Car-body shops lay structural adhesive with robot-carried dispensers. A gap or thin spot in the bead is often found only after the panels are joined. Our customers, line builders who buy dispensing equipment through specialist dealers, want a camera inspection head that sits round the nozzle and watches the bead while it is laid. The robot changes direction at every corner, so the fresh bead must stay in view whichever way the nozzle travels, without turning the head.

The head hangs from the dispenser, among clamps and panel flanges. Its optics get spattered, and are wiped with alcohol between shifts by someone in gloves. No loose part may fall into a car body.

An evaluation computer supplies 12 V, sync and a trigger pulse, and takes several analogue video signals. The robot cell supplies 24 V; the two grounds must stay apart. The plant's cables end in HR10A plugs with 12 and 6 contacts.

We have CNC mills and lathes, and local suppliers for castings, mouldings, sheet metal, printing, rubber, electronics and finishing.

| Item | Target or limit |
|---|---|
| Volume | 150 a year |
| Working distance, lenses to work | 110 mm |
| View round the nozzle tip | at least 40 x 40 mm |
| Image smear at 700 mm/s | 0.2 mm at most |
| Room | 200 mm circle about the nozzle, 50 mm high, without plugs |
| Mass | 1 kg at most |
| Dispenser end | 40 mm diameter, six M4 screws on a 26 mm circle |
| Nozzle passage | 12 mm clear |
| Shock | 15 g, any direction |
| Snagged cable | 50 N; bundle up to 12 mm |
| Light supply | 24 V (20.4 to 28.8 V) |
| Mean power | 5 W |
| Protection | dust; splashes and alcohol on the side facing the work |
| Cleaning access | by hand, no tool, nothing loose |
| Cost | €1,200 made; tooling under €3,000 |

**Design reasoning**

**What the robot and the bead ask for**

At 700 mm/s, 0.2 mm of smear allows an exposure of 0.28 ms. A head of about 0.8 kg in a 15 g shock pulls with 0.8 x 15 x 9.81 = 118 N, so I design for 120 N. The cable support must take 50 N separately. The 200 mm circle and the 12 mm nozzle passage decide where the optics can go.

**1. Three fixed cameras**

One camera on a turning ring needs a bearing round the dispenser, a drive and moving cables. Two fixed cameras leave the worst bead direction 90° from the nearest one. Three bring that to 60°. A fourth gains 15° more, but costs another camera and another watt. I take three, 120° apart.

**2. Tilt and radius set the size**

A camera looking straight down from beside the dispenser would miss the nozzle tip: the tip would be 47 mm off its axis, and half the view is 32 mm. So each camera sits 47 mm out and leans in 20°. The axes cross the nozzle line 129 mm below the cameras, which is 110.6 mm below the lens fronts. A 30° tilt would need a radius of about 75 mm and push the outline past the 200 mm circle.

An 8 mm lens on a 4.8 x 3.6 mm sensor works here at a magnification of 0.6/8 = 0.075, and sees 64 x 48 mm.

**3. One hexagonal housing, milled**

A round plate of the same reach has 38 % more area. The housing is therefore a hexagon with long sides 64.5 mm and short sides 88 mm from the axis, 21 mm deep. The tooling limit rules out a die-casting die, and the bores and seats would need milling anyway. It is 6061 aluminium, milled from both faces, with a 2.5 mm floor that is thicker where threads and boards need it.

**4. The tilt is made in small seats**

Milling three sloping seats into the housing would need three more set-ups on the largest piece. Instead each camera has its own seat with 20° lugs, which rest on the flat mounting face. Two dowels and two M3 screws place each seat. A camera can then be built and changed by itself. Focus is set in the M12 x 0.5 lens thread and held by a lock ring.

Three covers, 14 mm high, close over the cameras. Their inner edges are relieved to a 22.5 mm radius, so the 40 mm dispenser end passes between them.

**5. The flange carries the nozzle through**

The flange is 8 mm thick, with a 3 mm spigot below. The M4 holes are drilled 9 mm deep, and the spigot keeps them blind. Three M5 screws on serrated washers and one dowel join it to the housing; 120 N is 40 N a screw. An 18 mm sleeve in one piece with it reaches the housing's front edge and keeps adhesive away from the boards.

**6. Flash instead of shutter alone**

One trigger pulse opens all shutters and lights 48 red LEDs for as long. At 0.24 ms the smear is 0.17 mm. The LEDs are six strings of eight at 70 mA, each with its own regulator. An optocoupler passes the trigger, so the grounds never meet. Soft pads, 1 mm thick in 0.8 mm gaps, take heat into the housing.

**7. A front that opens and stays attached**

A screwed window needs a tool and leaves loose parts. This one swings on a bought torque hinge and snaps on to a spring catch. The window weighs about 0.09 kg with its centre some 80 mm from the hinge, so it needs 0.07 N m to stay put; the hinge gives 0.15 N m.

The pane is 2 mm polycarbonate in a milled frame. Sponge seals, 2.5 mm thick, are squeezed 0.85 mm. The rim seal then pushes with about 1,100 mm² x 0.022 N/mm² = 24 N, which a hand can close. Solid rubber squeezed that far would be too stiff to close by hand; squeezed only 0.2 mm, it would lose contact in the catch's 0.3 mm of play. Rubber rings, 0.2 mm behind the pane, take a wiping hand's load past the lenses.

**8. Cables leave through one cap**

Both sockets sit in one cap. Their pins are soldered to a small board that plugs into the driver board, so the cap comes off with three screws and no wires. Two of these screws also hold the cable bracket. The cables come with their plugs on, so the bracket's eye is a fork, open outwards over its full 13 mm. A gap of 4.5 mm would take two cables that make a bundle of only 9 mm; in one of 12 mm the thicker measures at least 6 mm. A cable tie round both arms, in notches near their ends, shuts the fork. A pull of 50 N on the end of one arm bends a 3.8 x 1.5 mm section: 50 x 13 / 1.43 = about 455 MPa, with some twist on top. Annealed C45 would yield, so the bracket is hardened.

**Making**

- Housing, covers, cap, camera seats, window frame: milled 6061, anodised.
- Flange: 6061; spigot, sleeve and bore turned in one chucking, outline and holes milled.
- Cable bracket: C45 sheet, laser-cut, bent twice, hardened to 42 HRC, blackened.
- Catch: 0.3 mm stainless 301 spring strip, laser-cut and formed.
- Pane: routed from hard-coated polycarbonate.
- Gaskets, seals, lens rings and thermal pads: laser-cut from sheet, with no dies to pay for.
- Driver, light and socket boards: FR4, from an electronics supplier.
- Bought: board cameras, lenses, lock rings, hinge, HR10A sockets, JST SH plugs, board links, screws, washers, dowels, label.

**Assembly and service**

1. Set the dowel and screw on the flange.
2. Press in the six seat dowels. Build each camera with its seat and lens, set it on its dowels and screw it down.
3. From the front, fit the pads and driver board, and plug in the three six-wire camera leads. They run inside, down through the camera openings.
4. Lower the light board on to its link. The housing walls guide it.
5. Fit the sockets and their board in the cap, plug it in, and screw it down with the bracket.
6. Focus at 110 mm through the light board's 19 mm holes and lock the lenses. Close the covers on their gaskets.
7. Stick on lens rings and seals. Fit the window and fix its hinge with two screws.
8. Add the label, calibrate, and test video and flash.

A worn window comes off with the hinge's two screws in the housing.

**Check against the brief**

- Volume, 150 a year: no piece needs a dedicated mould or die, but ten machined aluminium pieces a head make 1,500 a year. Whether our machines have the hours is not shown; they must be added up before release.
- Working distance: met, 110.6 mm along the nozzle.
- View: met, 64 x 48 mm. Sight of the bead past a fitted nozzle in every direction is to be tested.
- Smear: met at 0.24 ms, 0.17 mm. The longest flash, 1 ms, would smear 0.7 mm and suits slow travel only.
- Room: met with the window shut; 181 mm circle, and 42.2 mm from the heel of the hinge's stop to the socket tops.
- Mass: estimated at 0.8 kg; to be weighed.
- Dispenser end and nozzle passage: met; six M4 on 26 mm, 12 mm bore.
- Shock: in a straight pull the flange screws carry 40 N each; the whole head, with its pressed dowels and catch, is to be tested.
- No loose parts: not yet met. Only the flange screws have locking washers; the outer M2 and M3 screws still need a threadlocker specified.
- Snagged cable: about 455 MPa of bending at the eye's worst place, plus twist, below the yield of steel at 42 HRC; to be tested. The eye is 13 mm inside and as wide at its mouth, so a 12 mm bundle goes in from the side. A cable tie in the notches must keep it from slipping out, and another above the eye must stop it sliding through.
- Light supply: not yet shown for 20.4 to 28.8 V. At 20.4 V, eight LEDs in series have at most 2.55 V each, less the drops of diode and regulator. That sum must be made with the chosen LED, then tested.
- Mean power: cameras take 3 W. At 28.8 V and 0.45 A the light may be on 15 % of the time within 5 W; met up to there.
- Protection: to be tested. The sockets are not sealed types, so the head as a whole can be dust-protected at most. With the frame hanging in its catch, the far corners of the rim seal are squeezed least: 0.55 mm is left at the catch, and how much the frame's bending takes from that at the corners is still to be calculated.
- Cleaning access: met for the outside. Round a fitted nozzle the window opens only about 15°; cleaning its inside properly means taking the nozzle off. That leaves a part loose, so the inside misses the target: is it enough for you if it is cleaned only when the nozzle is changed?
- Cost: not costed. Milling from plate, laser-cut seals and bought cameras and hinge serve it. The costs of all pieces, assembly and testing must be set against €1,200, and those of fixtures against €3,000, before we release the design.

design.py (build123d, millimetres) builds the pieces and their assembly, and ends with product, the parts list, where each made piece names the folder of its shop programs. Its other words: bodies: what moves as one, the first standing still; joins: how the copies of a body hold; joints: a tree, each at 0 in the pose drawn; after: joints that move first; holds_by: the pair that keeps a setting, or hand, or load; stops: copies that meet at the end of a range; cables: drawn only; order: each copy with the way it comes from, and how far; show: about six seconds of the product at work; stands: false if it is held, hung or bolted down; mounted: what a wall, door or bench holds; window: a spring in windows of both bodies; part_of: the larger machine; limbs: a latch, tab or flap that bends as part of its piece; yearly: how many are made in a year; spec: the ratings, loads, sizes and flows of such a product. Part 1 of 2:

FILE: design.py
"""Three-camera bead inspection head for an adhesive nozzle, working distance 110.

Head coordinates: z runs along the nozzle towards the dispenser, z = 0 is the housing's mounting face,
and +y points to camera 1. Pod and cap coordinates are these, turned about z.
"""
import math
from functools import cache

from build123d import *


# Layout
PODS = (0, -120, 120)  # cameras 1, 2 and 3
CAP_ANGLE = -60
BORE = 12
TOOL_R = 3.5  # inside corners that a 6 mm cutter leaves
LEAD_IN = 0.4
TAP_DRILL = {2: 1.6, 3: 2.5, 4: 3.3, 5: 4.2, 12: 11.5}
PITCH = {2: 0.4, 3: 0.5, 4: 0.7, 5: 0.8, 8: 0.5, 11: 0.75, 12: 0.5}
CLEAR = {2: 2.4, 3: 3.4, 5: 5.5}
HEAD = {2: (3.8, 1.5), 3: (5.5, 2.5), 5: (8.5, 4)}  # ISO 4762: head diameter, key
SUNK_D, COVER_SUNK, CAP_SUNK = 6, 3.5, 2.5  # counterbores for M3

# Housing
LONG, SHORT = 64.5, 88  # axis to the long and to the short sides
CORNER, EDGE, DEPTH = 5, 1.5, 21
FLOOR, WALL, SHORT_EXTRA = 2.5, 5, 5.5  # the short walls are thicker, and the top one carries the hinge
RIM, LAND = 1.5, 2.5  # wall beside the window frame, and to the inside of its land
LAND_Z = -17.8  # the window frame's land
LIGHT_Z, HUB_Z, DRIVER_Z, DECK_Z = -13.4, -12.6, -7.8, -7  # boss heights
HUB_D, COLLAR_D, LOBE_W, SCREW_PAD_W, POST_D, BOSS_D = 46, 25, 10, 8, 9, 5.5
DECK_W, DECK_FROM = 78, 30  # thick floor under the connector cap
OPENING_FROM, OPENING_TO = 27.5, 67.5  # camera opening
LINK_SLOT_W = 10  # passes the socket board's link and the sockets' pins
SQUARE_EDGE_W = 52  # under the cap the edge is not rounded, so that the gasket has a land
ROUNDER_PILOT = 5  # the cutter that rounds the edge
# Blind threads, to the tap's tip and the drill's shoulder: the tap passes each screw's tip by its lead of 2.5 pitches, or more
M2_THREAD, M2_DRILL = 4.6, 5.4
M3_THREAD, M3_DRILL, M5_THREAD, M5_DRILL = 4.9, 5.7, 9.6, 10.9  # holes outside the gaskets are blind
KEEPER_W, KEEPER_H, KEEPER_Z, KEEPER_FLAT, KEEPER_RAMP = 4, 1.5, -4, 2, 30  # nose on the bottom wall, under the catch

# Flange
FLANGE_T, FLANGE_SIDE, FLANGE_TIP, FLANGE_D, FLANGE_BLEND = 8, 19, 35, 42, 6.5
BOLT_R, MOUNT_PCD, MOUNT_COUNT = 27.25, 26, 6
MOUNT_THREAD, MOUNT_DRILL = 7.5, 9
SPIGOT_D, SPIGOT_H, SPIGOT_PLAY = 34, 3, 0.04
SLEEVE_D, SLEEVE_PLAY = 18, 0.2
DOWEL_D, DOWEL_L, DOWEL_R, DOWEL_HOLE, DOWEL_PLAY = 3, 8, 20.5, 5, 0.05
WASHER_D, WASHER_T = 9, 0.6

# Pod covers
COVER_W, COVER_FROM, COVER_TO, COVER_H = 60, 22, 72.5, 14
COVER_CORNER, COVER_CHAMFER, COVER_RELIEF = 5, 1, 22.5
COVER_SCREW_X, COVER_SCREW_Y = 25.5, 45
RECESS_W, RECESS_Y, RECESS_DEPTH = 20, 59.5, 1
COVER_TOP, COVER_WALL, COVER_BOSS = 2.2, 3.6, 5.4
HEADROOM_W, HEADROOM_L, HEADROOM_Y, HEADROOM_TOP = 31, 12, 38, 1.2  # pocket over the camera's inner screws
GASKET_T, GASKET_SEAT, GASKET_W, GASKET_PLAY = 1, 0.8, 2.2, 0.2

# Connector cap
CAP_W, CAP_TIP, CAP_H, CAP_GAP, CAP_CORNER, CAP_CHAMFER = 60, 37.5, 9, 1, 5, 1
CAP_SCREW_X, CAP_SCREW_Y, CAP_INNER_SCREW_Y = 23, 58, 41.5
SOCKET_X, SOCKET_Y = 10, 54
CAP_PANEL, CAP_ROOM_W, SPANNER_ROOM = 2, 15.5, 18  # the room takes box spanners of 10 (14.5 outside) and 13 (17.5 outside)
CAP_SEAT_W, CAP_SEAT_FROM = 41, 44  # the gasket lies between the cap's three feet
# Hirose HR10A receptacles: flange, barrel, mouth, insert, thread, thread over the flat, nut over its flats, washer, rings of pins
SMALL = dict(flange=11, barrel=8.5, mouth=7, insert=5.4, thread=8, flat=7.3, nut=10, washer=11.5, pins=((1.5, 6),))
LARGE = dict(flange=14, barrel=11.5, mouth=9.6, insert=7.6, thread=11, flat=10.2, nut=13, washer=15, pins=((1, 3), (2.7, 9)))
SOCKET_FLANGE_T, SOCKET_H, SOCKET_PIN_D, SOCKET_PIN_H = 1.3, 5.8, 0.6, 2.5
SOCKET_BACK, SOCKET_TAIL, SOCKET_NUT_T, SOCKET_WASHER_T, SOCKET_PLAY = 6.5, 10, 2, 0.5, 0.1

# Cable bracket
BRACKET_T, BRACKET_R, BRACKET_W, BRACKET_GAP = 1.5, 2.25, 53.5, 0.5
BRACKET_STRIP = 1.6  # flat between the ears, wide enough for the brake's die
BEND_CHAMFER = BRACKET_R - BRACKET_GAP  # the cap's outer edge is bevelled back to where the bracket's bend begins
EAR_W = 9
EYE_Y, EYE_Z, EYE_D, EYE_W, EYE_ARM = 76.2, -14.5, 13, 20, 11  # a fork, open outwards over its full width
TIE_Y, TIE_W, TIE_DEPTH = 7.5, 3, 1  # notches for the cable tie that shuts it, clear of a 12 mm bundle
BRACKET_SHOULDER, BRACKET_NECK = 6, 4  # straight lengths of the web at its two bends

# Cameras
TILT, CAMERA_Y, CAMERA_Z = 20, 47, 4.5  # the optical axes cross 110 in front of the lenses
SEAT_W, SEAT_T, SEAT_CORNER, SEAT_PLAY = 28, 8.5, 2, 0.2
NOSE_D, NOSE_END, SENSOR_ROOM, SENSOR_ROOM_DEPTH = 16, 12.5, 20, 4.5
LUG_SPAN, LUG_R, LUG_W, LUG_T = 39.6, 2, 19.5, 3  # the lugs bear on both sides of the camera's centre of mass
LUG_X, LUG_Y, LUG_DOWEL_Y = 17.2, 47, 39  # a screw and a dowel in each lug
SEAT_DOWEL_D, SEAT_DOWEL_L, SEAT_DOWEL_IN, SEAT_DOWEL_PLAY = 2.5, 6, 3.5, 0.05
SEAT_DOWEL_HOLE = SEAT_DOWEL_D - 0.02  # in the housing: the press fit alone keeps these dowels
CAMERA_W, CAMERA_HOLES, PCB_T, PCB_HOLE = 26, 22, 1.6, 2.2
SENSOR_H, IMAGE_Z = 2.6, 2.2  # the sensor's package and its image plane, from the camera's board
LENS_THREAD = 12  # S-mount, M12 x 0.5
LENS_L, LENS_HEAD_D, LENS_HEAD_L, LENS_GLASS_D, GLASS_SUNK = 12, 14, 3.5, 9, 0.5
# The lens stands in focus, 1.9 from the pane, and can be set 1 either way
BACK_FOCUS, CLOSE_FOCUS = 5.4, 0.6  # last glass to image at infinity, and what f 8 needs more at the work
RING_D, RING_T = 16, 2

# Boards
BOARD_GAP, LIGHT_PLAY = 1, 0.25  # to the walls, which guide the light board on to its link
LIGHT_SCREW_X, LIGHT_SCREW_Y = 21.5, 73.2
LENS_HOLE_Y, LENS_HOLE_D = 40.5, 19  # passes the lock ring's tubular key
DRIVER_W, DRIVER_FROM, DRIVER_SIDE = 86, 33.5, 15.5
DRIVER_SCREWS = [(side * x, y) for x, y in ((14, 36.4), (33, 52.3)) for side in (-1, 1)]
SOCKET_BOARD_W, SOCKET_BOARD_GAP, SOCKET_BOARD_HOLE = 14.5, 0.5, 0.8  # it sits on the sockets' pins, clear of their shells
# The cameras' headers on the driver board: x and y of the mouth, turn (0: the mouth looks to -y)
CAMERA_WAYS, DRIVER_HEADERS = 6, {"J3": (-42.2, 48, -90), "J4": (42.2, 48, 90), "J5": (23.5, 35, 0)}
HEADER_L, HEADER_H, PLUG_IN, PLUG_OUT, PLUG_H, PLUG_GRIP = 4.25, 2.9, 3, 2, 1.9, 0.04  # JST SH, pitch 1
# Two-row links from board to board: place under the cap, columns, pitch, square pin, heights of body, pins and receptacle
CAP_LINK = dict(at=(0, SOCKET_Y), columns=9, pitch=1.27, pin=0.4, body=2.5, tip=6.4, receptacle=4.6)
LIGHT_LINK = dict(at=(-22, 39), columns=2, pitch=2, pin=0.5, body=1.5, tip=3.6, receptacle=2.3)
PAD_L, PAD_W, PAD_T, PAD_R = 14, 8, 1, 17.5  # thermal pads
DRIVER_PAD = (-24.5, 50.5)
LEAD_D, LEAD_BEND = 1.5, 5.4  # camera leads

# Window
FRAME_T, FRAME_PLAY, FRAME_SOLID, FRAME_LAP = 4, 0.3, 12, 3.5
PANE_T, PANE_PLAY, REBATE, TAPE_T = 2, 0.3, 2.5, 0.1
SEAL_T, SEAL_SQUEEZE, SEAL_GRIP = 2.5, 0.85, 0.5  # closed-cell EPDM sponge, ASTM D1056 2A1, about 22 kPa at that squeeze
BAFFLE_T, BAFFLE_D = 3, 28  # solid rubber, 0.2 behind the pane: it takes a wiping hand's load past the lens
WINDOW_SWING = 100  # to the hinge's stop
HINGE_L, HINGE_LEAF, HINGE_T, HINGE_SCREW_X, HINGE_SCREW_Y = 36, 7, 2, 12, 4.3
KNUCKLE_D, KNUCKLE_L, KNUCKLE_Z, HINGE_PIN, HINGE_PLAY, HEEL_L, HEEL_T = 4, 16, 2.1, 2, 0.1, 4, 2.1

# Catch and label
CATCH_W, CATCH_T, CATCH_R, CATCH_PROUD = 16, 0.3, 1.2, 4
ROLL_Z, ROLL_TURN = 3, 270  # its end is rolled outward, as a lead-in and for the thumb
CATCH_SCREW_X, CATCH_SCREW_Y, CATCH_FOOT_Y = 4.5, -58.5, -52  # the screws stand just inside the rim seal, and keep the foot flat
CATCH_SLOT_W, CATCH_SLOT_L, CATCH_SLOT_R, CATCH_PLAY = 8, 5.5, 0.5, 0.3  # the slot drops over the keeper
CATCH_LEAN, CATCH_LIFT, CATCH_PRELOAD = 1.5, 8, 3  # degrees
LABEL_W, LABEL_H, LABEL_T, LABEL_Y = 25.4, 12.7, 0.1, -55.5

# Places that follow from the sizes
FRONT_Z = LAND_Z - FRAME_T
PANE_Z = LAND_Z - REBATE + TAPE_T  # its outer face
SEAL_Z, COLLAR_Z = (z + SEAL_T - SEAL_SQUEEZE for z in (LAND_Z, PANE_Z + PANE_T))  # seats of rim seal and bore seal
HINGE_Y = SHORT - SHORT_EXTRA - RIM - FRAME_PLAY / 2
PIVOT = (0, HINGE_Y, -DEPTH - KNUCKLE_Z)
HINGE_STEP_Y = HINGE_Y - HINGE_LEAF - FRAME_PLAY  # beyond it the frame is flush with the housing's rim
KEEPER_END = KEEPER_Z - KEEPER_FLAT - KEEPER_H / math.tan(math.radians(KEEPER_RAMP))
LENS_BACK = IMAGE_Z + BACK_FOCUS + CLOSE_FOCUS - GLASS_SUNK
SOCKET_BOARD_Z = CAP_H - SOCKET_BACK - SOCKET_BOARD_GAP
OPTICAL = Location((0, CAMERA_Y, CAMERA_Z), (-TILT, 0, 0))  # a camera's coordinates in its pod
LUG_PLANE = Plane(OPTICAL.inverse())  # the mounting face, as a camera seat sees it


def turned(point, angle):
    c, s = math.cos(math.radians(angle)), math.sin(math.radians(angle))
    return point[0] * c - point[1] * s, point[0] * s + point[1] * c


def pair(x, y):
    return [(-x, y), (x, y)]


def in_pods(points):
    return [turned(p, a) for a in PODS for p in points]


def in_cap(points):
    return [turned(p, CAP_ANGLE) for p in points]


BOLTS = in_pods([(0, -BOLT_R)])
DOWEL_AT = (0, -DOWEL_R)
MOUNT_HOLES = [turned((MOUNT_PCD / 2, 0), k * 360 / MOUNT_COUNT) for k in range(MOUNT_COUNT)]
COVER_SCREWS = pair(COVER_SCREW_X, COVER_SCREW_Y)
LUG_SCREWS = pair(LUG_X, LUG_Y)
LUG_DOWELS = pair(LUG_X, LUG_DOWEL_Y)
BRACKET_SCREWS = pair(CAP_SCREW_X, CAP_SCREW_Y)
CAP_SCREWS = [*BRACKET_SCREWS, (0, CAP_INNER_SCREW_Y)]
LIGHT_SCREWS = in_pods(pair(LIGHT_SCREW_X, LIGHT_SCREW_Y))
CAMERA_SCREWS = [p for y in (-1, 1) for p in pair(CAMERA_HOLES / 2, y * CAMERA_HOLES / 2)]
OUTER_SCREWS = in_pods(COVER_SCREWS) + in_cap(CAP_SCREWS)
CATCH_SCREWS = pair(CATCH_SCREW_X, CATCH_SCREW_Y)
FRAME_HINGE_SCREWS, RIM_HINGE_SCREWS = (pair(HINGE_SCREW_X, HINGE_Y + side * HINGE_SCREW_Y) for side in (-1, 1))
LENS_HOLES = in_pods([(0, LENS_HOLE_Y)])


# Outlines that several pieces, or a piece and its program, share

def sharp(sketch):
    """The vertices of a sketch at which two edges meet at an angle."""
    found, ends = [], [(e @ t, e % t) for e in sketch.edges() for t in (0, 1)]
    for v in sketch.vertices():
        ways = [way for at, way in ends if (at - Vector(v)).length < 1e-4]
        if len(ways) == 2 and abs(ways[0].dot(ways[1])) < 0.9999:
            found.append(v)
    return found


@cache
def hexagon(inset=0.0, radius=TOOL_R):
    """The housing's outline, or one that lies inset inside its long sides."""
    with BuildSketch() as s:
        RegularPolygon(2 * (LONG - inset), 3, rotation=90)
        RegularPolygon(2 * (SHORT - inset - (SHORT_EXTRA if inset else 0)), 3, rotation=-90, mode=Mode.INTERSECT)
        fillet(s.vertices(), radius)
    return s.sketch


@cache
def upper_room():
    """The housing's room below the light board: the corner posts stand in it."""
    with BuildSketch() as s:
        add(hexagon(WALL))
        with Locations(*LIGHT_SCREWS):
            Circle(POST_D / 2 + 0.3, mode=Mode.SUBTRACT)
        fillet(sharp(s), TOOL_R)
    return s.sketch


@cache
def hub_outline():
    with BuildSketch() as s:
        Circle(HUB_D / 2)
        with PolarLocations(BOLT_R / 2, 3, -90):
            SlotCenterToCenter(BOLT_R, LOBE_W)
        fillet(sharp(s), TOOL_R)
    return s.sketch


@cache
def screw_pad(side):
    """Thick floor for a camera seat's screw and dowel, and for the cover's screw beside them."""
    corners = [(LUG_X, LUG_DOWEL_Y), (COVER_SCREW_X, COVER_SCREW_Y), (LUG_X, LUG_Y)]
    with BuildSketch() as s:
        Polygon(*[(side * x, y) for x, y in corners[::side]], align=None)
        offset(amount=SCREW_PAD_W / 2)
    return s.sketch


@cache
def lower_room():
    """Where the floor is thin: clear of the hub, the deck and the pads for the pods' screws."""
    with BuildSketch() as s:
        add(upper_room())
        add(hub_outline(), mode=Mode.SUBTRACT)
        with Locations(Rot(0, 0, CAP_ANGLE)):
            with Locations((0, (DECK_FROM + LONG) / 2)):
                RectangleRounded(DECK_W, LONG - DECK_FROM, TOOL_R, mode=Mode.SUBTRACT)
            with Locations((0, DECK_FROM)):
                Rectangle(HUB_D - 2 * LOBE_W, 2 * DECK_FROM, mode=Mode.SUBTRACT)
        fillet(sharp(s), TOOL_R)
        for angle in PODS:
            for side in (-1, 1):
                if turned((side * LUG_X, LUG_Y), angle - CAP_ANGLE)[1] < DECK_FROM:
                    add(screw_pad(side), rotation=angle, mode=Mode.SUBTRACT)
    return s.sketch


@cache
def camera_opening():
    with BuildSketch() as s:
        with Locations((0, (OPENING_FROM + OPENING_TO) / 2)):
            RectangleRounded(SEAT_W + 2 * SEAT_PLAY, OPENING_TO - OPENING_FROM, TOOL_R)
    return s.sketch


@cache
def keeper_outline():
    """Seen along the nozzle, with the corners that a 3 mm cutter leaves at its foot."""
    with BuildSketch() as s:
        with Locations((0, -LONG)):
            Rectangle(KEEPER_W + 2 * KEEPER_H, KEEPER_H, align=(Align.CENTER, Align.MAX))
        with Locations(*pair(KEEPER_W / 2 + KEEPER_H, -LONG - KEEPER_H)):
            Circle(KEEPER_H, mode=Mode.SUBTRACT)
    return s.sketch


@cache
def socket_slot(width):
    """A slot about both sockets."""
    with BuildSketch() as s:
        SlotCenterToCenter(2 * SOCKET_X, width)
    return s.sketch


@cache
def flange_outline():
    with BuildSketch() as s:
        RegularPolygon(2 * FLANGE_SIDE, 3, rotation=-90)
        RegularPolygon(2 * FLANGE_TIP, 3, rotation=90, mode=Mode.INTERSECT)
        Circle(FLANGE_D / 2)
        fillet([v for v in s.vertices() if Vector(v).length < FLANGE_D / 2 + 1], FLANGE_BLEND)
    return s.sketch


@cache
def cover_outline():
    """About the middle between the cover's two screws."""
    with BuildSketch() as s:
        with Locations((0, (COVER_FROM + COVER_TO) / 2 - COVER_SCREW_Y)):
            Rectangle(COVER_W, COVER_TO - COVER_FROM)
        fillet(s.vertices().group_by(Axis.Y)[-1], COVER_CORNER)
        with Locations((0, -COVER_SCREW_Y)):
            Circle(COVER_RELIEF, mode=Mode.SUBTRACT)
    return s.sketch


@cache
def cover_room(wider=0.0):
    """The inside of a cover, which passes inside its screws; made wider, the gasket and its seat."""
    with BuildSketch() as s:
        with Locations((0, (COVER_RELIEF + COVER_TO) / 2 - COVER_SCREW_Y)):
            Rectangle(COVER_W - 2 * COVER_WALL, COVER_TO - COVER_RELIEF - 2 * COVER_WALL)
        with Locations(*pair(COVER_SCREW_X, 0)):
            Circle(COVER_BOSS, mode=Mode.SUBTRACT)
        fillet(s.vertices().filter_by(lambda v: abs(v.X) > COVER_SCREW_X), TOOL_R)
        if wider:
            offset(amount=wider)
    return s.sketch


@cache
def cover_headroom():
    with BuildSketch() as s:
        with Locations((0, HEADROOM_Y - COVER_SCREW_Y)):
            RectangleRounded(HEADROOM_W, HEADROOM_L, TOOL_R)
    return s.sketch


@cache
def cover_recesses():
    with BuildSketch() as s:
        with Locations(*pair(COVER_SCREW_X + RECESS_W / 2, RECESS_Y - COVER_SCREW_Y)):
            SlotCenterToCenter(RECESS_W, RECESS_W)
    return s.sketch


@cache
def cap_outline():
    """About the middle between the sockets; the slanted sides follow the covers."""
    def side_y(x):
        return (COVER_W / 2 + CAP_GAP + x * math.cos(math.radians(60))) / math.sin(math.radians(60))

    tip_x = (CAP_TIP - side_y(0)) * math.tan(math.radians(60))
    half = [(tip_x, CAP_TIP), (CAP_W / 2, side_y(CAP_W / 2)), (CAP_W / 2, LONG)]
    with BuildSketch() as s:
        with Locations((0, -SOCKET_Y)):
            Polygon(*half, *[(-x, y) for x, y in half[::-1]], align=None)
        fillet(s.vertices().group_by(Axis.Y)[1], CAP_CORNER)
    return s.sketch


@cache
def cap_room():
    with BuildSketch() as s:
        add(socket_slot(CAP_ROOM_W))
        with Locations((SOCKET_X, 0)):
            Circle(SPANNER_ROOM / 2)
    return s.sketch


@cache
def cap_seat(inset=0.0):
    """What the cap's feet leave free for the gasket."""
    with BuildSketch() as s:
        with Locations((0, CAP_SEAT_FROM - SOCKET_Y + inset)):
            Rectangle(CAP_SEAT_W - 2 * inset, CAP_SEAT_W, align=(Align.CENTER, Align.MIN))
    return s.sketch


def flatted(kind, play=0.0):
    """The section of a socket's threaded body, or with play its panel hole (Hirose HR10A cut-out)."""
    d = kind["thread"]
    with BuildSketch() as s:
        Circle(d / 2 + play)
        with Locations((0, d / 2 - kind["flat"] - play)):
            Rectangle(2 * d, d, align=(Align.CENTER, Align.MAX), mode=Mode.SUBTRACT)
    return s.sketch


@cache
def seat_outline():
    """A camera seat with its two lugs, seen along the optical axis."""
    with BuildSketch() as s:
        RectangleRounded(SEAT_W, SEAT_W, SEAT_CORNER)
        with Locations((0, (LUG_W - SEAT_W) / 2)):
            RectangleRounded(LUG_SPAN, LUG_W, LUG_R)
        fillet(sharp(s), TOOL_R)
    return s.sketch


@cache
def sensor_room():
    with BuildSketch() as s:
        RectangleRounded(SENSOR_ROOM, SENSOR_ROOM, TOOL_R)
    return s.sketch


@cache
def light_outline():
    with BuildSketch() as s:
        add(hexagon(WALL + LIGHT_PLAY))
        Circle(COLLAR_D / 2 + 0.5, mode=Mode.SUBTRACT)
        with Locations(*LENS_HOLES):
            Circle(LENS_HOLE_D / 2, mode=Mode.SUBTRACT)
    return s.sketch


@cache
def driver_outline():
    """About the middle between the sockets, as the cap."""
    def side_x(y):
        return y * math.tan(math.radians(60)) - 2 * DRIVER_SIDE

    knee_y = (DRIVER_W / 2 + 2 * DRIVER_SIDE) / math.tan(math.radians(60))
    top = LONG - WALL - BOARD_GAP
    half = [(side_x(DRIVER_FROM), DRIVER_FROM), (DRIVER_W / 2, knee_y), (DRIVER_W / 2, top)]
    with BuildSketch() as s:
        with Locations((0, -SOCKET_Y)):
            Polygon(*half, *[(-x, y) for x, y in half[::-1]], align=None)
        fillet(s.vertices(), 1)
    return s.sketch


def blind_hole(d, depth):
    """A drilled hole with its 140 degree point, from z = 0 down."""
    with BuildPart() as p:
        with BuildSketch(Plane.XZ):
            Polygon((0, 0), (0, -depth - d / 2 * math.tan(math.radians(20))), (d / 2, -depth), (d / 2, 0), align=None)
        revolve(axis=Axis.Z)
    return p.part


def tapped_hole(d, thread, drilled):
    with BuildPart() as p:
        add(blind_hole(TAP_DRILL[d], drilled))
        Cylinder(d / 2, thread, align=(Align.CENTER, Align.CENTER, Align.MAX))
    return p.part


def rims(part, z, *diameters):
    """The round edges of these diameters about the z axis at height z."""
    return [e for e in part.edges().filter_by(GeomType.CIRCLE)
            if (e.arc_center - Vector(0, 0, z)).length < 1e-4 and any(abs(2 * e.radius - d) < 1e-4 for d in diameters)]


def from_front(z, points):
    """Places for holes that are drilled from the window's side."""
    return Locations(*[Location((x, y, z), (180, 0, 0)) for x, y in points])


def square_edge():
    """Under the cap, in its coordinates; the corner rounder runs out at both ends."""
    pilot = ROUNDER_PILOT / 2
    with BuildPart() as rounder:
        with BuildSketch(Plane.XZ):
            Rectangle(pilot + EDGE, EDGE, align=(Align.MIN, Align.MAX))
            with Locations((pilot + EDGE, -EDGE)):
                Circle(EDGE, mode=Mode.SUBTRACT)
        revolve(axis=Axis.Z)
    with BuildPart() as p:
        with Locations((0, LONG)):
            Box(SQUARE_EDGE_W, EDGE, EDGE, align=(Align.CENTER, Align.MAX, Align.MAX))
        with Locations(*pair(SQUARE_EDGE_W / 2, LONG + pilot)):
            add(rounder.part, mode=Mode.SUBTRACT)
    return p.part


def keeper():
    """Its flat top holds the catch, which comes up its ramp."""
    tip = -LONG - KEEPER_H
    with BuildPart() as p:
        extrude(Pos(0, 0, KEEPER_Z) * keeper_outline(), amount=KEEPER_END - KEEPER_Z)
        with BuildSketch(Plane.YZ):
            Polygon((tip, KEEPER_END), (-LONG, KEEPER_END), (tip, KEEPER_Z - KEEPER_FLAT), align=None)
        extrude(amount=CATCH_W, both=True, mode=Mode.SUBTRACT)
    return p.part


# Made pieces

@cache
def make_housing():
    m2_hole, dowel_hole = tapped_hole(2, M2_THREAD, M2_DRILL), blind_hole(DOWEL_D, DOWEL_L / 2)
    m3_hole, m5_hole = tapped_hole(3, M3_THREAD, M3_DRILL), tapped_hole(5, M5_THREAD, M5_DRILL)
    seat_dowel_hole, gasket_land, nose = blind_hole(SEAT_DOWEL_HOLE, SEAT_DOWEL_IN), square_edge(), keeper()
    with BuildPart() as p:
        extrude(hexagon(0, CORNER), amount=-DEPTH)
        fillet(p.edges().group_by(Axis.Z)[-1], EDGE)
        chamfer(p.edges().group_by(Axis.Z)[0], LEAD_IN)
        # Steps for the frame, its seal and the light board, then the room behind them
        for outline, z in ((hexagon(RIM), LAND_Z), (hexagon(LAND), SEAL_Z), (hexagon(WALL), LIGHT_Z),
                           (upper_room(), DECK_Z), (lower_room(), -FLOOR)):
            extrude(Pos(0, 0, z) * outline, amount=DEPTH, dir=(0, 0, -1), mode=Mode.SUBTRACT)
        chamfer(p.faces().sort_by(Axis.Z)[0].inner_wires()[0].edges(), LEAD_IN)
        # Hub, collar and the driver board's bosses
        extrude(hub_outline(), amount=HUB_Z)
        with BuildSketch():
            Circle(COLLAR_D / 2)
        extrude(amount=COLLAR_Z)
        with BuildSketch():
            with Locations(*in_cap(DRIVER_SCREWS)):
                Circle(BOSS_D / 2)
        extrude(amount=DRIVER_Z)
        # Openings for the cameras and the socket board's link
        with BuildSketch():
            with PolarLocations(0, len(PODS)):
                add(camera_opening())
            with Locations(Rot(0, 0, CAP_ANGLE) * Pos(0, SOCKET_Y)):
                add(socket_slot(LINK_SLOT_W))
        extrude(amount=DRIVER_Z, mode=Mode.SUBTRACT)
        # Seat for the flange
        CounterBoreHole((SLEEVE_D + SLEEVE_PLAY) / 2, SPIGOT_D / 2, SPIGOT_H + 0.3, DEPTH)
        chamfer([e for w in p.faces().sort_by(Axis.Z)[-1].inner_wires() for e in w.edges()], LEAD_IN)
        with Locations(DOWEL_AT):
            add(dowel_hole, mode=Mode.SUBTRACT)
        # Dowel holes for the camera seats, land for the cap's gasket, keeper for the catch
        with Locations(*in_pods(LUG_DOWELS)):
            add(seat_dowel_hole, mode=Mode.SUBTRACT)
        with Locations(Rot(0, 0, CAP_ANGLE)):
            add(gasket_land)
        add(nose)
        # Tapped holes
        with Locations(*BOLTS):
            add(m5_hole, mode=Mode.SUBTRACT)
        with Locations(*OUTER_SCREWS):
            add(m3_hole, mode=Mode.SUBTRACT)
        with Locations(*in_pods(LUG_SCREWS)):
            Hole(3 / 2, -DECK_Z)
        with from_front(LIGHT_Z, LIGHT_SCREWS):
            add(m2_hole, mode=Mode.SUBTRACT)
        with from_front(DRIVER_Z, in_cap(DRIVER_SCREWS)):
            add(m2_hole, mode=Mode.SUBTRACT)
        with from_front(-DEPTH, RIM_HINGE_SCREWS):
            add(m2_hole, mode=Mode.SUBTRACT)
    return p.part


@cache
def make_flange():
    spigot = SPIGOT_D - SPIGOT_PLAY
    m4_hole, dowel_hole = tapped_hole(4, MOUNT_THREAD, MOUNT_DRILL), blind_hole(DOWEL_D + DOWEL_PLAY, DOWEL_HOLE)
    with BuildPart() as p:
        extrude(flange_outline(), amount=FLANGE_T)
        chamfer(p.edges().group_by(Axis.Z)[-1], LEAD_IN)
        # Spigot and nozzle sleeve
        for d, length in ((spigot, SPIGOT_H), (SLEEVE_D, DEPTH)):
            with BuildSketch():
                Circle(d / 2)
            extrude(amount=-length)
        Hole(BORE / 2)
        chamfer(rims(p.part, -SPIGOT_H, spigot) + rims(p.part, -DEPTH, SLEEVE_D, BORE) + rims(p.part, FLANGE_T, BORE), LEAD_IN)
        with Locations(*BOLTS):
            Hole(CLEAR[5] / 2)
        # Dispenser face: 6 x M4 on a 26 circle
        with Locations(*[(x, y, FLANGE_T) for x, y in MOUNT_HOLES]):
            add(m4_hole, mode=Mode.SUBTRACT)
        with from_front(0, [DOWEL_AT]):
            add(dowel_hole, mode=Mode.SUBTRACT)
    return p.part


@cache
def make_pod_cover():
    with BuildPart() as p:
        extrude(cover_outline(), amount=COVER_H)
        chamfer(p.edges().group_by(Axis.Z)[-1], COVER_CHAMFER)
        extrude(Pos(0, 0, COVER_H) * cover_recesses(), amount=-RECESS_DEPTH, mode=Mode.SUBTRACT)
        # Gasket seat and room for the camera
        extrude(cover_room(GASKET_W + GASKET_PLAY), amount=GASKET_SEAT, mode=Mode.SUBTRACT)
        extrude(cover_room(), amount=COVER_H - COVER_TOP, mode=Mode.SUBTRACT)
        extrude(cover_headroom(), amount=COVER_H - HEADROOM_TOP, mode=Mode.SUBTRACT)
        with Locations(*[(x, 0, COVER_H) for x, _ in COVER_SCREWS]):
            CounterBoreHole(CLEAR[3] / 2, SUNK_D / 2, COVER_SUNK)
    return p.part


@cache
def make_pod_gasket():
    with BuildPart() as p:
        with BuildSketch():
            add(cover_room(GASKET_W))
            add(cover_room(), mode=Mode.SUBTRACT)
        extrude(amount=GASKET_T)
    return p.part


@cache
def make_connector_cap():
    with BuildPart() as p:
        extrude(cap_outline(), amount=CAP_H)
        chamfer(p.edges().group_by(Axis.Z)[-1], CAP_CHAMFER)
        # Bevel under the bracket's bend
        with BuildSketch(Plane.YZ):
            with Locations((LONG - SOCKET_Y, CAP_H)):
                Polygon((0, 0), (-BEND_CHAMFER, 0), (0, -BEND_CHAMFER), align=None)
        extrude(amount=CAP_W / 2, both=True, mode=Mode.SUBTRACT)
        # Gasket seat and room for the nuts
        extrude(cap_seat(), amount=GASKET_SEAT, mode=Mode.SUBTRACT)
        extrude(cap_room(), amount=CAP_H - CAP_PANEL, mode=Mode.SUBTRACT)
        for kind, x in ((SMALL, -SOCKET_X), (LARGE, SOCKET_X)):
            extrude(Pos(x, 0) * flatted(kind, SOCKET_PLAY), amount=CAP_H, mode=Mode.SUBTRACT)
        with Locations(*pair(CAP_SCREW_X, CAP_SCREW_Y - SOCKET_Y)):
            Hole(CLEAR[3] / 2)
        with Locations((0, CAP_INNER_SCREW_Y - SOCKET_Y, CAP_H)):
            CounterBoreHole(CLEAR[3] / 2, SUNK_D / 2, CAP_SUNK)
    return p.part


@cache
def make_cap_gasket():
    with BuildPart() as p:
        with BuildSketch():
            add(cap_outline())
            offset(amount=-GASKET_PLAY)
            add(cap_seat(GASKET_PLAY), mode=Mode.INTERSECT)
            add(socket_slot(CAP_ROOM_W), mode=Mode.SUBTRACT)
        extrude(amount=GASKET_T)
    return p.part


# The bracket's origin lies between its screws, on the cap's top
WEB_Y = LONG + BRACKET_GAP - CAP_SCREW_Y  # inner face of the web
EAR_ROOT = WEB_Y - BRACKET_R  # where the first bend begins
EYE_ROOT = WEB_Y + BRACKET_T + BRACKET_R  # where the second bend ends
WEB_TOP, WEB_END = -BRACKET_R, EYE_Z - CAP_H + BRACKET_R


@cache
def bracket_ears():
    strip = EAR_ROOT - BRACKET_STRIP
    with BuildSketch() as s:
        Rectangle(BRACKET_W, EAR_ROOT, align=(Align.CENTER, Align.MIN))
        with Locations((0, strip)):
            RectangleRounded(BRACKET_W - 2 * EAR_W, 2 * EAR_W, 3, align=(Align.CENTER, Align.MAX), mode=Mode.SUBTRACT)
        with Locations(*pair((BRACKET_W - EAR_W) / 2, 0)):
            Circle(EAR_W / 2)
        with Locations(*pair(CAP_SCREW_X, 0)):
            Circle(CLEAR[3] / 2, mode=Mode.SUBTRACT)
    return s.sketch


@cache
def bracket_web():
    """Across and down the web, between its bends."""
    half = [(EYE_W / 2, WEB_END), (EYE_W / 2, WEB_END + BRACKET_NECK),
            (BRACKET_W / 2, WEB_TOP - BRACKET_SHOULDER), (BRACKET_W / 2, WEB_TOP)]
    with BuildSketch() as s:
        Polygon(*half, *[(-x, y) for x, y in half[::-1]], align=None)
        fillet([v for v in s.vertices() if WEB_END + 1 < v.Y < WEB_TOP - 1], 3)
    return s.sketch


@cache
def bracket_eye():
    centre = EYE_Y - CAP_SCREW_Y
    with BuildSketch() as s:
        with Locations((0, EYE_ROOT)):
            Rectangle(EYE_W, centre + EYE_ARM - EYE_ROOT, align=(Align.CENTER, Align.MIN))
        with Locations((0, centre + EYE_W)):
            SlotCenterToCenter(2 * EYE_W, EYE_D, rotation=90, mode=Mode.SUBTRACT)
        fillet(s.vertices().group_by(Axis.Y)[-1], 1)
        with Locations(*pair(EYE_W / 2, centre + TIE_Y)):
            RectangleRounded(2 * TIE_DEPTH, TIE_W, 0.5, mode=Mode.SUBTRACT)
    return s.sketch


@cache
def make_cable_bracket():
    with BuildPart() as p:
        extrude(bracket_ears(), amount=BRACKET_T)
        extrude(Plane.XZ.offset(-WEB_Y) * bracket_web(), amount=BRACKET_T, dir=(0, 1, 0))
        extrude(Pos(0, 0, EYE_Z - CAP_H) * bracket_eye(), amount=BRACKET_T, dir=(0, 0, -1))
        for centre, quarter, width in (((EAR_ROOT, WEB_TOP), Align.MIN, BRACKET_W), ((EYE_ROOT, WEB_END), Align.MAX, EYE_W)):
            with BuildSketch(Plane.YZ):
                with Locations(centre):
                    Circle(BRACKET_R + BRACKET_T)
                    Circle(BRACKET_R, mode=Mode.SUBTRACT)
                    Rectangle(EYE_W, EYE_W, align=quarter, mode=Mode.INTERSECT)
            extrude(amount=width / 2, both=True)
    return p.part


@cache
def make_camera_seat():
    """About the optical axis; the camera lies on z = 0, and the lugs set its tilt."""
    m2_hole = tapped_hole(2, M2_THREAD, M2_DRILL)
    with BuildPart() as p:
        extrude(seat_outline(), amount=-SEAT_T)
        with BuildSketch():
            Circle(NOSE_D / 2)
        extrude(amount=-NOSE_END)
        for height, way in ((0, -1), (LUG_T, 1)):
            with BuildSketch(LUG_PLANE.offset(height)):
                with Locations(*pair(SEAT_W, CAMERA_Y)):
                    Rectangle(SEAT_W, 2 * SEAT_W)
            extrude(amount=way * SEAT_W, mode=Mode.SUBTRACT)
        with Locations(*[LUG_PLANE.location * Pos(x, y, LUG_T) for x, y in LUG_SCREWS]):
            Hole(CLEAR[3] / 2, LUG_T)
        with Locations(*[LUG_PLANE.location * Pos(x, y, LUG_T) for x, y in LUG_DOWELS]):
            Hole((SEAT_DOWEL_D + SEAT_DOWEL_PLAY) / 2, LUG_T)
        extrude(sensor_room(), amount=-SENSOR_ROOM_DEPTH, mode=Mode.SUBTRACT)
        Hole(LENS_THREAD / 2)  # S-mount, M12 x 0.5
        with Locations(*CAMERA_SCREWS):
            add(m2_hole, mode=Mode.SUBTRACT)
    return p.part


@cache
def make_window_frame():
    """z = 0 is the face that lies on the housing's land."""
    with BuildPart() as p:
        extrude(hexagon(RIM + FRAME_PLAY), amount=-FRAME_T)
        extrude(hexagon(FRAME_SOLID), amount=-REBATE, mode=Mode.SUBTRACT)
        extrude(hexagon(FRAME_SOLID + FRAME_LAP), amount=-FRAME_T, mode=Mode.SUBTRACT)
        chamfer(p.faces().sort_by(Axis.Z)[0].inner_wires()[0].edges(), LEAD_IN)
        # Step for the hinge's leaf
        with BuildSketch(Plane.XY.offset(-DEPTH - LAND_Z)):
            with Locations((0, HINGE_STEP_Y)):
                Rectangle(2 * HINGE_L, 2 * HINGE_LEAF, align=(Align.CENTER, Align.MIN))
        extrude(amount=-FRAME_T, mode=Mode.SUBTRACT)
        with Locations(*CATCH_SCREWS, *FRAME_HINGE_SCREWS):
            Hole(2 / 2)
    return p.part


@cache
def make_window_pane():
    with BuildPart() as p:
        extrude(hexagon(FRAME_SOLID + PANE_PLAY), amount=PANE_T)
        Hole(SLEEVE_D / 2 + 2 * PANE_PLAY)
    return p.part


@cache
def make_rim_seal():
    with BuildPart() as p:
        with BuildSketch():
            add(hexagon(LAND + GASKET_PLAY))
            add(hexagon(WALL), mode=Mode.SUBTRACT)
        extrude(amount=SEAL_T)
    return p.part


def ring(outer, inner, height):
    with BuildPart() as p:
        with BuildSketch():
            Circle(outer / 2)
            Circle(inner / 2, mode=Mode.SUBTRACT)
        extrude(amount=height)
    return p.part


def make_bore_seal():
    return ring(COLLAR_D, SLEEVE_D - SEAL_GRIP, SEAL_T)


def make_lens_baffle():
    return ring(BAFFLE_D, LENS_HOLE_D, BAFFLE_T)


def make_thermal_pad():
    with BuildPart() as p:
        with BuildSketch():
            RectangleRounded(PAD_L, PAD_W, 1)
        extrude(amount=PAD_T)
    return p.part


def catch_root():
    """The middle of the catch's first bend, as (y, z): from there the leaf leans in until it presses on the housing's edge."""
    lean, z = math.radians(CATCH_LEAN), FRONT_Z + CATCH_R
    return EDGE - LONG - (EDGE - CATCH_R) / math.cos(lean) + (z + EDGE) * math.tan(lean), z


def catch_path():
    """Foot and leaf, as (straight, bend that follows, its inside radius); a positive bend turns towards the housing."""
    y, z = catch_root()
    return [(CATCH_FOOT_Y - y, 90 + CATCH_LEAN, CATCH_R), (ROLL_Z - z, -ROLL_TURN, CATCH_PROUD / 2 - CATCH_T)]


@cache
def make_catch():
    """The origin lies between the screws, on the frame's front."""
    with BuildPart() as p:
        with BuildSketch(Plane.YZ):
            with BuildLine():
                at, heading = Vector(CATCH_FOOT_Y - CATCH_SCREW_Y, -CATCH_T / 2), Vector(-1, 0)
                for straight, bend, radius in catch_path():
                    arc = JernArc(Line(at, at + heading * straight) @ 1, heading, radius + CATCH_T / 2, -bend)
                    at, heading = arc @ 1, arc % 1
            trace(line_width=CATCH_T)
        extrude(amount=CATCH_W / 2, both=True)
        with Locations(*pair(CATCH_SCREW_X, 0)):
            Hole(CLEAR[2] / 2, CATCH_T)
        # Slot for the keeper
        with BuildSketch(Plane.XZ):
            with Locations((0, KEEPER_Z + CATCH_PLAY - FRONT_Z)):
                RectangleRounded(CATCH_SLOT_W, CATCH_SLOT_L, CATCH_SLOT_R, align=(Align.CENTER, Align.MAX))
        extrude(amount=CATCH_W, mode=Mode.SUBTRACT)
    return p.part


@cache
def make_light_board():
    """The LEDs look along +z."""
    with BuildPart() as p:
        extrude(light_outline(), amount=PCB_T)
        with Locations(*LIGHT_SCREWS):
            Hole(PCB_HOLE / 2)
    return p.part


@cache
def make_driver_board():
    with BuildPart() as p:
        extrude(driver_outline(), amount=PCB_T)
        with Locations(*[(x, y - SOCKET_Y) for x, y in DRIVER_SCREWS]):
            Hole(PCB_HOLE / 2)
    return p.part


@cache
def make_socket_board():
    """Its link looks along +z; the sockets' pins come through from below."""
    with BuildPart() as p:
        extrude(socket_slot(SOCKET_BOARD_W), amount=PCB_T)
        for kind, x in ((SMALL, SOCKET_X), (LARGE, -SOCKET_X)):
            with Locations(*[(x + u, v) for u, v in pin_places(kind)]):
                Hole(SOCKET_BOARD_HOLE / 2)
    return p.part


# Bought pieces

@cache
def make_screw(d, length):
    """ISO 4762."""
    head, key = HEAD[d]
    with BuildPart() as p:
        Cylinder(head / 2, d, align=(Align.CENTER, Align.CENTER, Align.MIN))
        Cylinder(d / 2, length, align=(Align.CENTER, Align.CENTER, Align.MAX))
        chamfer(rims(p.part, d, head) + rims(p.part, -length, d), d / 10)
        with BuildSketch(Plane.XY.offset(d)):
            RegularPolygon(key / 2, 6, major_radius=False)
        extrude(amount=-0.55 * d, mode=Mode.SUBTRACT)
    return p.part


def make_safety_washer():
    with BuildPart() as p:
        add(ring(WASHER_D, 5.3, WASHER_T))
        with PolarLocations(WASHER_D / 2, 30):
            with Locations((0, 0, WASHER_T)):
                Box(0.8, 0.35, 0.4, mode=Mode.SUBTRACT)
    return p.part


@cache
def make_dowel(d, length):
    """ISO 2338."""
    with BuildPart() as p:
        Cylinder(d / 2, length, align=(Align.CENTER, Align.CENTER, Align.MIN))
        chamfer(p.edges().filter_by(GeomType.CIRCLE), d / 10)
    return p.part


@cache
def make_hinge_leaf(side):
    """It lies under z = 0. Side 1, towards +y, has the outer knuckles and the pin; side -1 has the middle knuckle, which grips the pin.

    The middle knuckle's heel is the stop: it comes down on the housing's rim, through a notch in the other leaf.
    """
    middle = KNUCKLE_L + (2 * HINGE_PLAY if side > 0 else 0)
    ends = (HINGE_L - middle) / 2
    spans = {1: [(x, ends) for x, _ in pair((HINGE_L - ends) / 2, 0)], -1: [(0, middle)]}
    with BuildPart() as p:
        with BuildSketch():
            with Locations((0, side * (HINGE_LEAF + KNUCKLE_D / 2 + LEAD_IN) / 2)):
                Rectangle(HINGE_L, HINGE_LEAF - KNUCKLE_D / 2 - LEAD_IN)
            for x, length in spans[side]:
                with Locations((x, side * HINGE_LEAF / 2)):
                    Rectangle(length, HINGE_LEAF)
            if side > 0:
                Rectangle(middle, 2 * (math.hypot(HEEL_L, KNUCKLE_Z) + HINGE_PLAY), mode=Mode.SUBTRACT)
        extrude(amount=-HINGE_T)
        with Locations(*pair(HINGE_SCREW_X, side * HINGE_SCREW_Y)):
            Hole(PCB_HOLE / 2, HINGE_T)
        for x, length in spans[side]:
            with BuildSketch(Plane.YZ.offset(x)):
                with Locations((0, -KNUCKLE_Z)):
                    Circle(KNUCKLE_D / 2)
                if side < 0:
                    with Locations(Pos(0, -KNUCKLE_Z) * Rot(0, 0, -WINDOW_SWING) * Pos(0, KNUCKLE_Z)):
                        Rectangle(HEEL_L, HEEL_T, align=(Align.MIN, Align.MAX))
            extrude(amount=length / 2, both=True)
        with Locations((0, 0, -KNUCKLE_Z)):
            Cylinder(HINGE_PIN / 2, HINGE_L, rotation=(0, 90, 0), mode=Mode.ADD if side > 0 else Mode.SUBTRACT)
    return p.part


def make_socket_shell(kind):
    """z = 0 is the panel's face."""
    with BuildPart() as p:
        extrude(flatted(kind), amount=-SOCKET_BACK)
        for d, height in ((kind["flange"], SOCKET_FLANGE_T), (kind["barrel"], SOCKET_H)):
            Cylinder(d / 2, height, align=(Align.CENTER, Align.CENTER, Align.MIN))
        chamfer(rims(p.part, SOCKET_FLANGE_T, kind["flange"]) + rims(p.part, SOCKET_H, kind["barrel"]), 0.2)
        with Locations((0, 0, SOCKET_H)):
            CounterBoreHole(kind["insert"] / 2, kind["mouth"] / 2, SOCKET_H - SOCKET_FLANGE_T)
        # Five keyways guide the plug
        with BuildSketch(Plane.XY.offset(SOCKET_H)):
            for angle, width in ((0, 2), (70, 1.1), (140, 1.1), (-140, 1.1), (-70, 1.1)):
                with Locations(Rot(0, 0, angle)):
                    Rectangle(width, kind["mouth"] / 2 + 0.3, align=(Align.CENTER, Align.MIN))
        extrude(amount=-3, mode=Mode.SUBTRACT)
    return p.part


def pin_places(kind):
    return [turned((0, r), k * 360 / count) for r, count in kind["pins"] for k in range(count)]


def make_socket_insert(kind):
    with BuildPart() as p:
        Cylinder(kind["insert"] / 2, SOCKET_BACK, align=(Align.CENTER, Align.CENTER, Align.MAX))
        with Locations(*pin_places(kind)):
            Hole(SOCKET_PIN_D / 2)
    return p.part


def make_socket_pin():
    with BuildPart() as p:
        with Locations((0, 0, SOCKET_PIN_H)):
            Cylinder(SOCKET_PIN_D / 2, SOCKET_PIN_H + SOCKET_TAIL, align=(Align.CENTER, Align.CENTER, Align.MAX))
    return p.part


def make_socket_nut(kind):
    with BuildPart() as p:
        with BuildSketch():
            RegularPolygon(kind["nut"] / 2, 6, major_radius=False)
            Circle(kind["thread"] / 2, mode=Mode.SUBTRACT)
        extrude(amount=SOCKET_NUT_T)
    return p.part


def make_socket_washer(kind):
    return ring(kind["washer"], kind["thread"] + 2 * SOCKET_PLAY, SOCKET_WASHER_T)


def make_camera_board():
    """The sensor looks along -z."""
    with BuildPart() as p:
        with BuildSketch():
            RectangleRounded(CAMERA_W, CAMERA_W, 1.5)
        extrude(amount=PCB_T)
        with Locations(*CAMERA_SCREWS):
            Hole(PCB_HOLE / 2)
        # Crystal and capacitors round the sensor; processor, timing chip and regulator behind it
        for x, y, size in ((0, 7.8, (8, 2.4, 2.2)), (0, -7.8, (3.2, 1.6, 1.6)),
                           *[(x, y, (1.3, 2, 1)) for x in (-8, 8) for y in (-4.5, -1.5, 1.5, 4.5)]):
            with Locations((x, y)):
                Box(*size, align=(Align.CENTER, Align.CENTER, Align.MAX))
        for x, y, size in ((0, -2, (10, 10, 1.2)), (-9, 0, (4, 6, 1)), (9, 0, (3, 3, 1.2))):
            with Locations((x, y, PCB_T)):
                Box(*size, align=(Align.CENTER, Align.CENTER, Align.MIN))
    return p.part


def make_image_sensor():
    with BuildPart() as p:
        Box(11.4, 10, SENSOR_H, align=(Align.CENTER, Align.CENTER, Align.MAX))
        with Locations((0, 0, -SENSOR_H)):
            Box(4.8, 3.6, 2 * (SENSOR_H - IMAGE_Z), mode=Mode.SUBTRACT)  # 1/3 inch
    return p.part


def make_lens_barrel():
    """z = 0 is its back."""
    with BuildPart() as p:
        Cylinder(LENS_THREAD / 2, LENS_L, align=(Align.CENTER, Align.CENTER, Align.MAX))
        with Locations((0, 0, -LENS_L)):
            Cylinder(LENS_HEAD_D / 2, LENS_HEAD_L, align=(Align.CENTER, Align.CENTER, Align.MIN))
        Hole(LENS_GLASS_D / 2)
        chamfer(rims(p.part, -LENS_L, LENS_HEAD_D, LENS_GLASS_D) + rims(p.part, 0, LENS_THREAD), LEAD_IN)
    return p.part


def make_lens_glass():
    r = LENS_GLASS_D / 2
    with BuildPart() as p:
        with BuildSketch(Plane.XZ):
            with BuildLine():
                Polyline((r, 1.5 - LENS_L), (r, -GLASS_SUNK), (0, -GLASS_SUNK), (0, GLASS_SUNK - LENS_L))
                TangentArc((0, GLASS_SUNK - LENS_L), (r, 1.5 - LENS_L), tangent=(1, 0))
            make_face()
        revolve(axis=Axis.Z)
    return p.part


def make_lock_ring():
    with BuildPart() as p:
        add(ring(RING_D, LENS_THREAD, RING_T))
        with PolarLocations(RING_D / 2, 6):
            Box(1.2, 1.5, 2 * RING_T, mode=Mode.SUBTRACT)
    return p.part


def plug_section(ways, grip=0.0):
    """The plug's nose with the rib that keys it, seen from the mouth."""
    with BuildSketch(Plane.XZ) as s:
        with Locations((0, HEADER_H / 2)):
            Rectangle(ways + 0.6 + grip, PLUG_H + grip)
        with Locations((0, HEADER_H / 2 - 0.5)):
            Rectangle(ways + 1.2, 0.5)
    return s.sketch


@cache
def make_header(ways):
    """It stands on z = 0, and its mouth at y = 0 looks to -y."""
    section = plug_section(ways)
    with BuildPart() as p:
        Box(ways + 2, HEADER_L, HEADER_H, align=(Align.CENTER, Align.MIN, Align.MIN))
        extrude(section, amount=PLUG_IN, dir=(0, 1, 0), mode=Mode.SUBTRACT)
    return p.part


@cache
def make_plug(ways):
    section = plug_section(ways, PLUG_GRIP)
    with BuildPart() as p:
        with Locations((0, 0, HEADER_H / 2)):
            Box(ways + 2, PLUG_OUT, PLUG_H + 0.5, align=(Align.CENTER, Align.MAX, Align.CENTER))
        extrude(section, amount=PLUG_IN, dir=(0, 1, 0))
    return p.part


def link_pins(link):
    with BuildSketch() as s:
        with GridLocations(link["pitch"], link["pitch"], link["columns"], 2):
            Rectangle(link["pin"], link["pin"])
    return s.sketch


def link_body(link, height):
    with BuildPart() as p:
        Box(link["columns"] * link["pitch"] + 0.4, 2 * link["pitch"] + 0.4, height, align=(Align.CENTER, Align.CENTER, Align.MIN))
    return p.part


def make_link_header(link):
    body, pins = link_body(link, link["body"]), link_pins(link)
    with BuildPart() as p:
        add(body)
        extrude(pins, amount=link["tip"])
    return p.part


def make_link_receptacle(link):
    body, pins = link_body(link, link["receptacle"]), link_pins(link)
    with BuildPart() as p:
        add(body)
        extrude(Pos(0, 0, link["receptacle"]) * pins, amount=link["body"] - link["tip"], mode=Mode.SUBTRACT)
    return p.part


def make_label():
    with BuildPart() as p:
        with BuildSketch():
            RectangleRounded(LABEL_W, LABEL_H, 1.5)
        extrude(amount=LABEL_T)
    return p.part

HEAD_AT = Location((0, 0, LONG + CATCH_PROUD), (90, 0, 0))
POD_AT = [HEAD_AT * Rot(0, 0, a) for a in PODS]
CAMERA_AT = [pod * OPTICAL for pod in POD_AT]
CAP_AT = HEAD_AT * Rot(0, 0, CAP_ANGLE)
SMALL_AT, LARGE_AT = (CAP_AT * Pos(x, SOCKET_Y, CAP_H) for x in (-SOCKET_X, SOCKET_X))
OVER = Rot(0, 180, 0)
JACK_AT = {name: CAP_AT * Pos(x, y, DRIVER_Z - PCB_T) * Rot(0, 0, turn) * OVER for name, (x, y, turn) in DRIVER_HEADERS.items()}
CAMERA_JACK_AT = [camera * Pos(0, CAMERA_W / 2, PCB_T) * Rot(0, 0, 180) for camera in CAMERA_AT]
ALL_JACKS_AT = [*CAMERA_JACK_AT, *JACK_AT.values()]
CAP_LINK_AT, LIGHT_LINK_AT = (CAP_AT * Pos(*link["at"]) for link in (CAP_LINK, LIGHT_LINK))
HINGE_AT = HEAD_AT * Pos(0, HINGE_Y, -DEPTH)

if __name__ == "__main__":
    washer, pad, baffle, pin = make_safety_washer(), make_thermal_pad(), make_lens_baffle(), make_socket_pin()
    camera, sensor, barrel, glass, lock_ring = make_camera_board(), make_image_sensor(), make_lens_barrel(), make_lens_glass(), make_lock_ring()
    assembly = Compound(children=[
        HEAD_AT * make_housing(),  # Housing-1
        HEAD_AT * Pos(*DOWEL_AT, -DOWEL_L / 2) * make_dowel(DOWEL_D, DOWEL_L),  # Dowel-1
        HEAD_AT * make_flange(),  # Flange-1
        *[HEAD_AT * Pos(x, y, FLANGE_T) * washer for x, y in BOLTS],  # Safety washer
        *[HEAD_AT * Pos(x, y, FLANGE_T + WASHER_T) * make_screw(5, 16) for x, y in BOLTS],  # Flange screw
        *[at * Pos(x, y, -SEAT_DOWEL_IN) * make_dowel(SEAT_DOWEL_D, SEAT_DOWEL_L) for at in POD_AT for x, y in LUG_DOWELS],  # Seat dowel
        *[at * make_camera_seat() for at in CAMERA_AT],  # Camera seat
        *[at * camera for at in CAMERA_AT],  # Camera board
        *[at * sensor for at in CAMERA_AT],  # Image sensor
        *[at * Pos(0, 0, -LENS_BACK) * barrel for at in CAMERA_AT],  # Lens barrel
        *[at * Pos(0, 0, -LENS_BACK) * glass for at in CAMERA_AT],  # Lens glass
        *[at * Pos(0, 0, -NOSE_END - RING_T) * lock_ring for at in CAMERA_AT],  # Lock ring
        *[at * Pos(x, y, PCB_T) * make_screw(2, 5) for at in CAMERA_AT for x, y in CAMERA_SCREWS],  # Board screw
        *[at * Pos(x, y, LUG_T) * make_screw(3, 8) for at in POD_AT for x, y in LUG_SCREWS],  # Seat screw
        *[at * Pos(0, COVER_SCREW_Y) * make_pod_gasket() for at in POD_AT],  # Pod gasket
        *[at * Pos(0, COVER_SCREW_Y) * make_pod_cover() for at in POD_AT],  # Pod cover
        *[at * Pos(x, y, COVER_H - COVER_SUNK) * make_screw(3, 14) for at in POD_AT for x, y in COVER_SCREWS],  # Cover screw
        CAP_AT * Pos(0, SOCKET_Y) * make_cap_gasket(),  # Cap gasket-1
        CAP_AT * Pos(0, SOCKET_Y) * make_connector_cap(),  # Connector cap-1
        CAP_AT * Pos(0, CAP_SCREW_Y, CAP_H) * make_cable_bracket(),  # Cable bracket-1
        *[CAP_AT * Pos(x, y, CAP_H + BRACKET_T) * make_screw(3, 14) for x, y in BRACKET_SCREWS],  # Cover screw
        CAP_AT * Pos(0, CAP_INNER_SCREW_Y, CAP_H - CAP_SUNK) * make_screw(3, 10),  # Cap screw-1
        SMALL_AT * make_socket_shell(SMALL),  # Power socket-1
        SMALL_AT * make_socket_insert(SMALL),  # Power insert-1
        *[SMALL_AT * Pos(x, y) * pin for x, y in pin_places(SMALL)],  # Power pin
        SMALL_AT * Pos(0, 0, -CAP_PANEL - SOCKET_WASHER_T) * make_socket_washer(SMALL),  # Power socket washer-1
        SMALL_AT * Pos(0, 0, -CAP_PANEL - SOCKET_WASHER_T - SOCKET_NUT_T) * make_socket_nut(SMALL),  # Power socket nut-1
        LARGE_AT * make_socket_shell(LARGE),  # Video socket-1
        LARGE_AT * make_socket_insert(LARGE),  # Video insert-1
        *[LARGE_AT * Pos(x, y) * pin for x, y in pin_places(LARGE)],  # Video pin
        LARGE_AT * Pos(0, 0, -CAP_PANEL - SOCKET_WASHER_T) * make_socket_washer(LARGE),  # Video socket washer-1
        LARGE_AT * Pos(0, 0, -CAP_PANEL - SOCKET_WASHER_T - SOCKET_NUT_T) * make_socket_nut(LARGE),  # Video socket nut-1
        CAP_AT * Pos(0, SOCKET_Y, SOCKET_BOARD_Z) * OVER * make_socket_board(),  # Socket board-1
        CAP_AT * Pos(0, SOCKET_Y, DRIVER_Z) * OVER * make_driver_board(),  # Driver board-1
        *[CAP_AT * Pos(x, y, DRIVER_Z - PCB_T) * OVER * make_screw(2, 5) for x, y in DRIVER_SCREWS],  # Board screw
        HEAD_AT * Pos(0, 0, LIGHT_Z) * OVER * make_light_board(),  # Light board-1
        *[HEAD_AT * Pos(x, y, LIGHT_Z - PCB_T) * OVER * make_screw(2, 5) for x, y in LIGHT_SCREWS],  # Board screw
        *[at * Pos(0, PAD_R, HUB_Z - PAD_T) * pad for at in POD_AT],  # Thermal pad
        CAP_AT * Pos(*DRIVER_PAD, DECK_Z - PAD_T) * Rot(0, 0, 90) * pad,  # Thermal pad-4
        CAP_LINK_AT * Pos(0, 0, SOCKET_BOARD_Z - PCB_T) * OVER * make_link_header(CAP_LINK),  # Cap header-1
        CAP_LINK_AT * Pos(0, 0, DRIVER_Z) * make_link_receptacle(CAP_LINK),  # Cap receptacle-1
        LIGHT_LINK_AT * Pos(0, 0, LIGHT_Z) * make_link_header(LIGHT_LINK),  # Light header-1
        LIGHT_LINK_AT * Pos(0, 0, DRIVER_Z - PCB_T) * OVER * make_link_receptacle(LIGHT_LINK),  # Light receptacle-1
        *[at * make_header(CAMERA_WAYS) for at in ALL_JACKS_AT],  # Camera header
        *[at * make_plug(CAMERA_WAYS) for at in ALL_JACKS_AT],  # Camera plug
        *[HEAD_AT * Pos(x, y, LIGHT_Z - PCB_T - BAFFLE_T) * baffle for x, y in LENS_HOLES],  # Lens baffle
        HEAD_AT * Pos(0, 0, COLLAR_Z - SEAL_T) * make_bore_seal(),  # Bore seal-1
        HEAD_AT * Pos(0, 0, SEAL_Z - SEAL_T) * make_rim_seal(),  # Rim seal-1
        HEAD_AT * Pos(0, 0, LAND_Z) * make_window_frame(),  # Window frame-1
        HEAD_AT * Pos(0, 0, PANE_Z) * make_window_pane(),  # Window pane-1
        HEAD_AT * Pos(0, CATCH_SCREW_Y, FRONT_Z) * make_catch(),  # Catch-1
        *[HEAD_AT * Pos(x, y, FRONT_Z - CATCH_T) * OVER * make_screw(2, 4) for x, y in CATCH_SCREWS],  # Catch screw
        HINGE_AT * make_hinge_leaf(1),  # Fixed hinge leaf-1
        HINGE_AT * make_hinge_leaf(-1),  # Moving hinge leaf-1
        *[HEAD_AT * Pos(x, y, -DEPTH - HINGE_T) * OVER * make_screw(2, 5) for x, y in FRAME_HINGE_SCREWS + RIM_HINGE_SCREWS],  # Hinge screw
        HEAD_AT * Pos(0, LABEL_Y) * make_label(),  # Label-1
    ])


def spot(place, *point):
    return [round(v, 2) for v in (place * Pos(*point)).position]


def toward(place, *way):
    return [round(v, 4) for v in ((place * Pos(*way)).position - place.position).normalized()]


def lead(d, finish, radius, corners):
    """A cable along straight runs between the corners, joined by bends of that radius."""
    corners = [Vector(*c) for c in corners]
    ways = [(b - a).normalized() for a, b in zip(corners, corners[1:])]
    points = [(corners[0], ways[0])]
    for corner, come, go in zip(corners[1:], ways, ways[1:]):
        half = math.radians(come.get_angle(go)) / 2
        start, end = corner - come * radius * math.tan(half), corner + go * radius * math.tan(half)
        middle = corner + (go - come).normalized() * radius * (1 / math.cos(half) - 1)
        points += [(start, come)] * ((start - points[-1][0]).length > 0.1) + [(middle, (come + go).normalized())] * (half > 0.4) + [(end, go)]
    points = points[:len(points) - ((corners[-1] - points[-1][0]).length < 0.1)] + [(corners[-1], ways[-1])]
    return {"d": d, "finish": finish, "through": [["head", [round(v, 3) for v in at], [round(v, 4) for v in way]] for at, way in points]}


def behind(jack, run=0):
    """Where a lead leaves its plug, or so far out from there."""
    return spot(jack, 0, -PLUG_OUT - run, HEADER_H / 2)


def from_camera(k):
    """Out of a camera's plug and down through its opening, past the end of its seat."""
    return [behind(CAMERA_JACK_AT[k]), behind(CAMERA_JACK_AT[k], 3.5), spot(POD_AT[k], 0, 66.5, LEAD_Z)]


def copies(name, *numbers):
    return [f"{name}-{n}" for n in numbers]


def put(names, way, travel=40):
    return {"put": names, "from": way, "travel": travel}
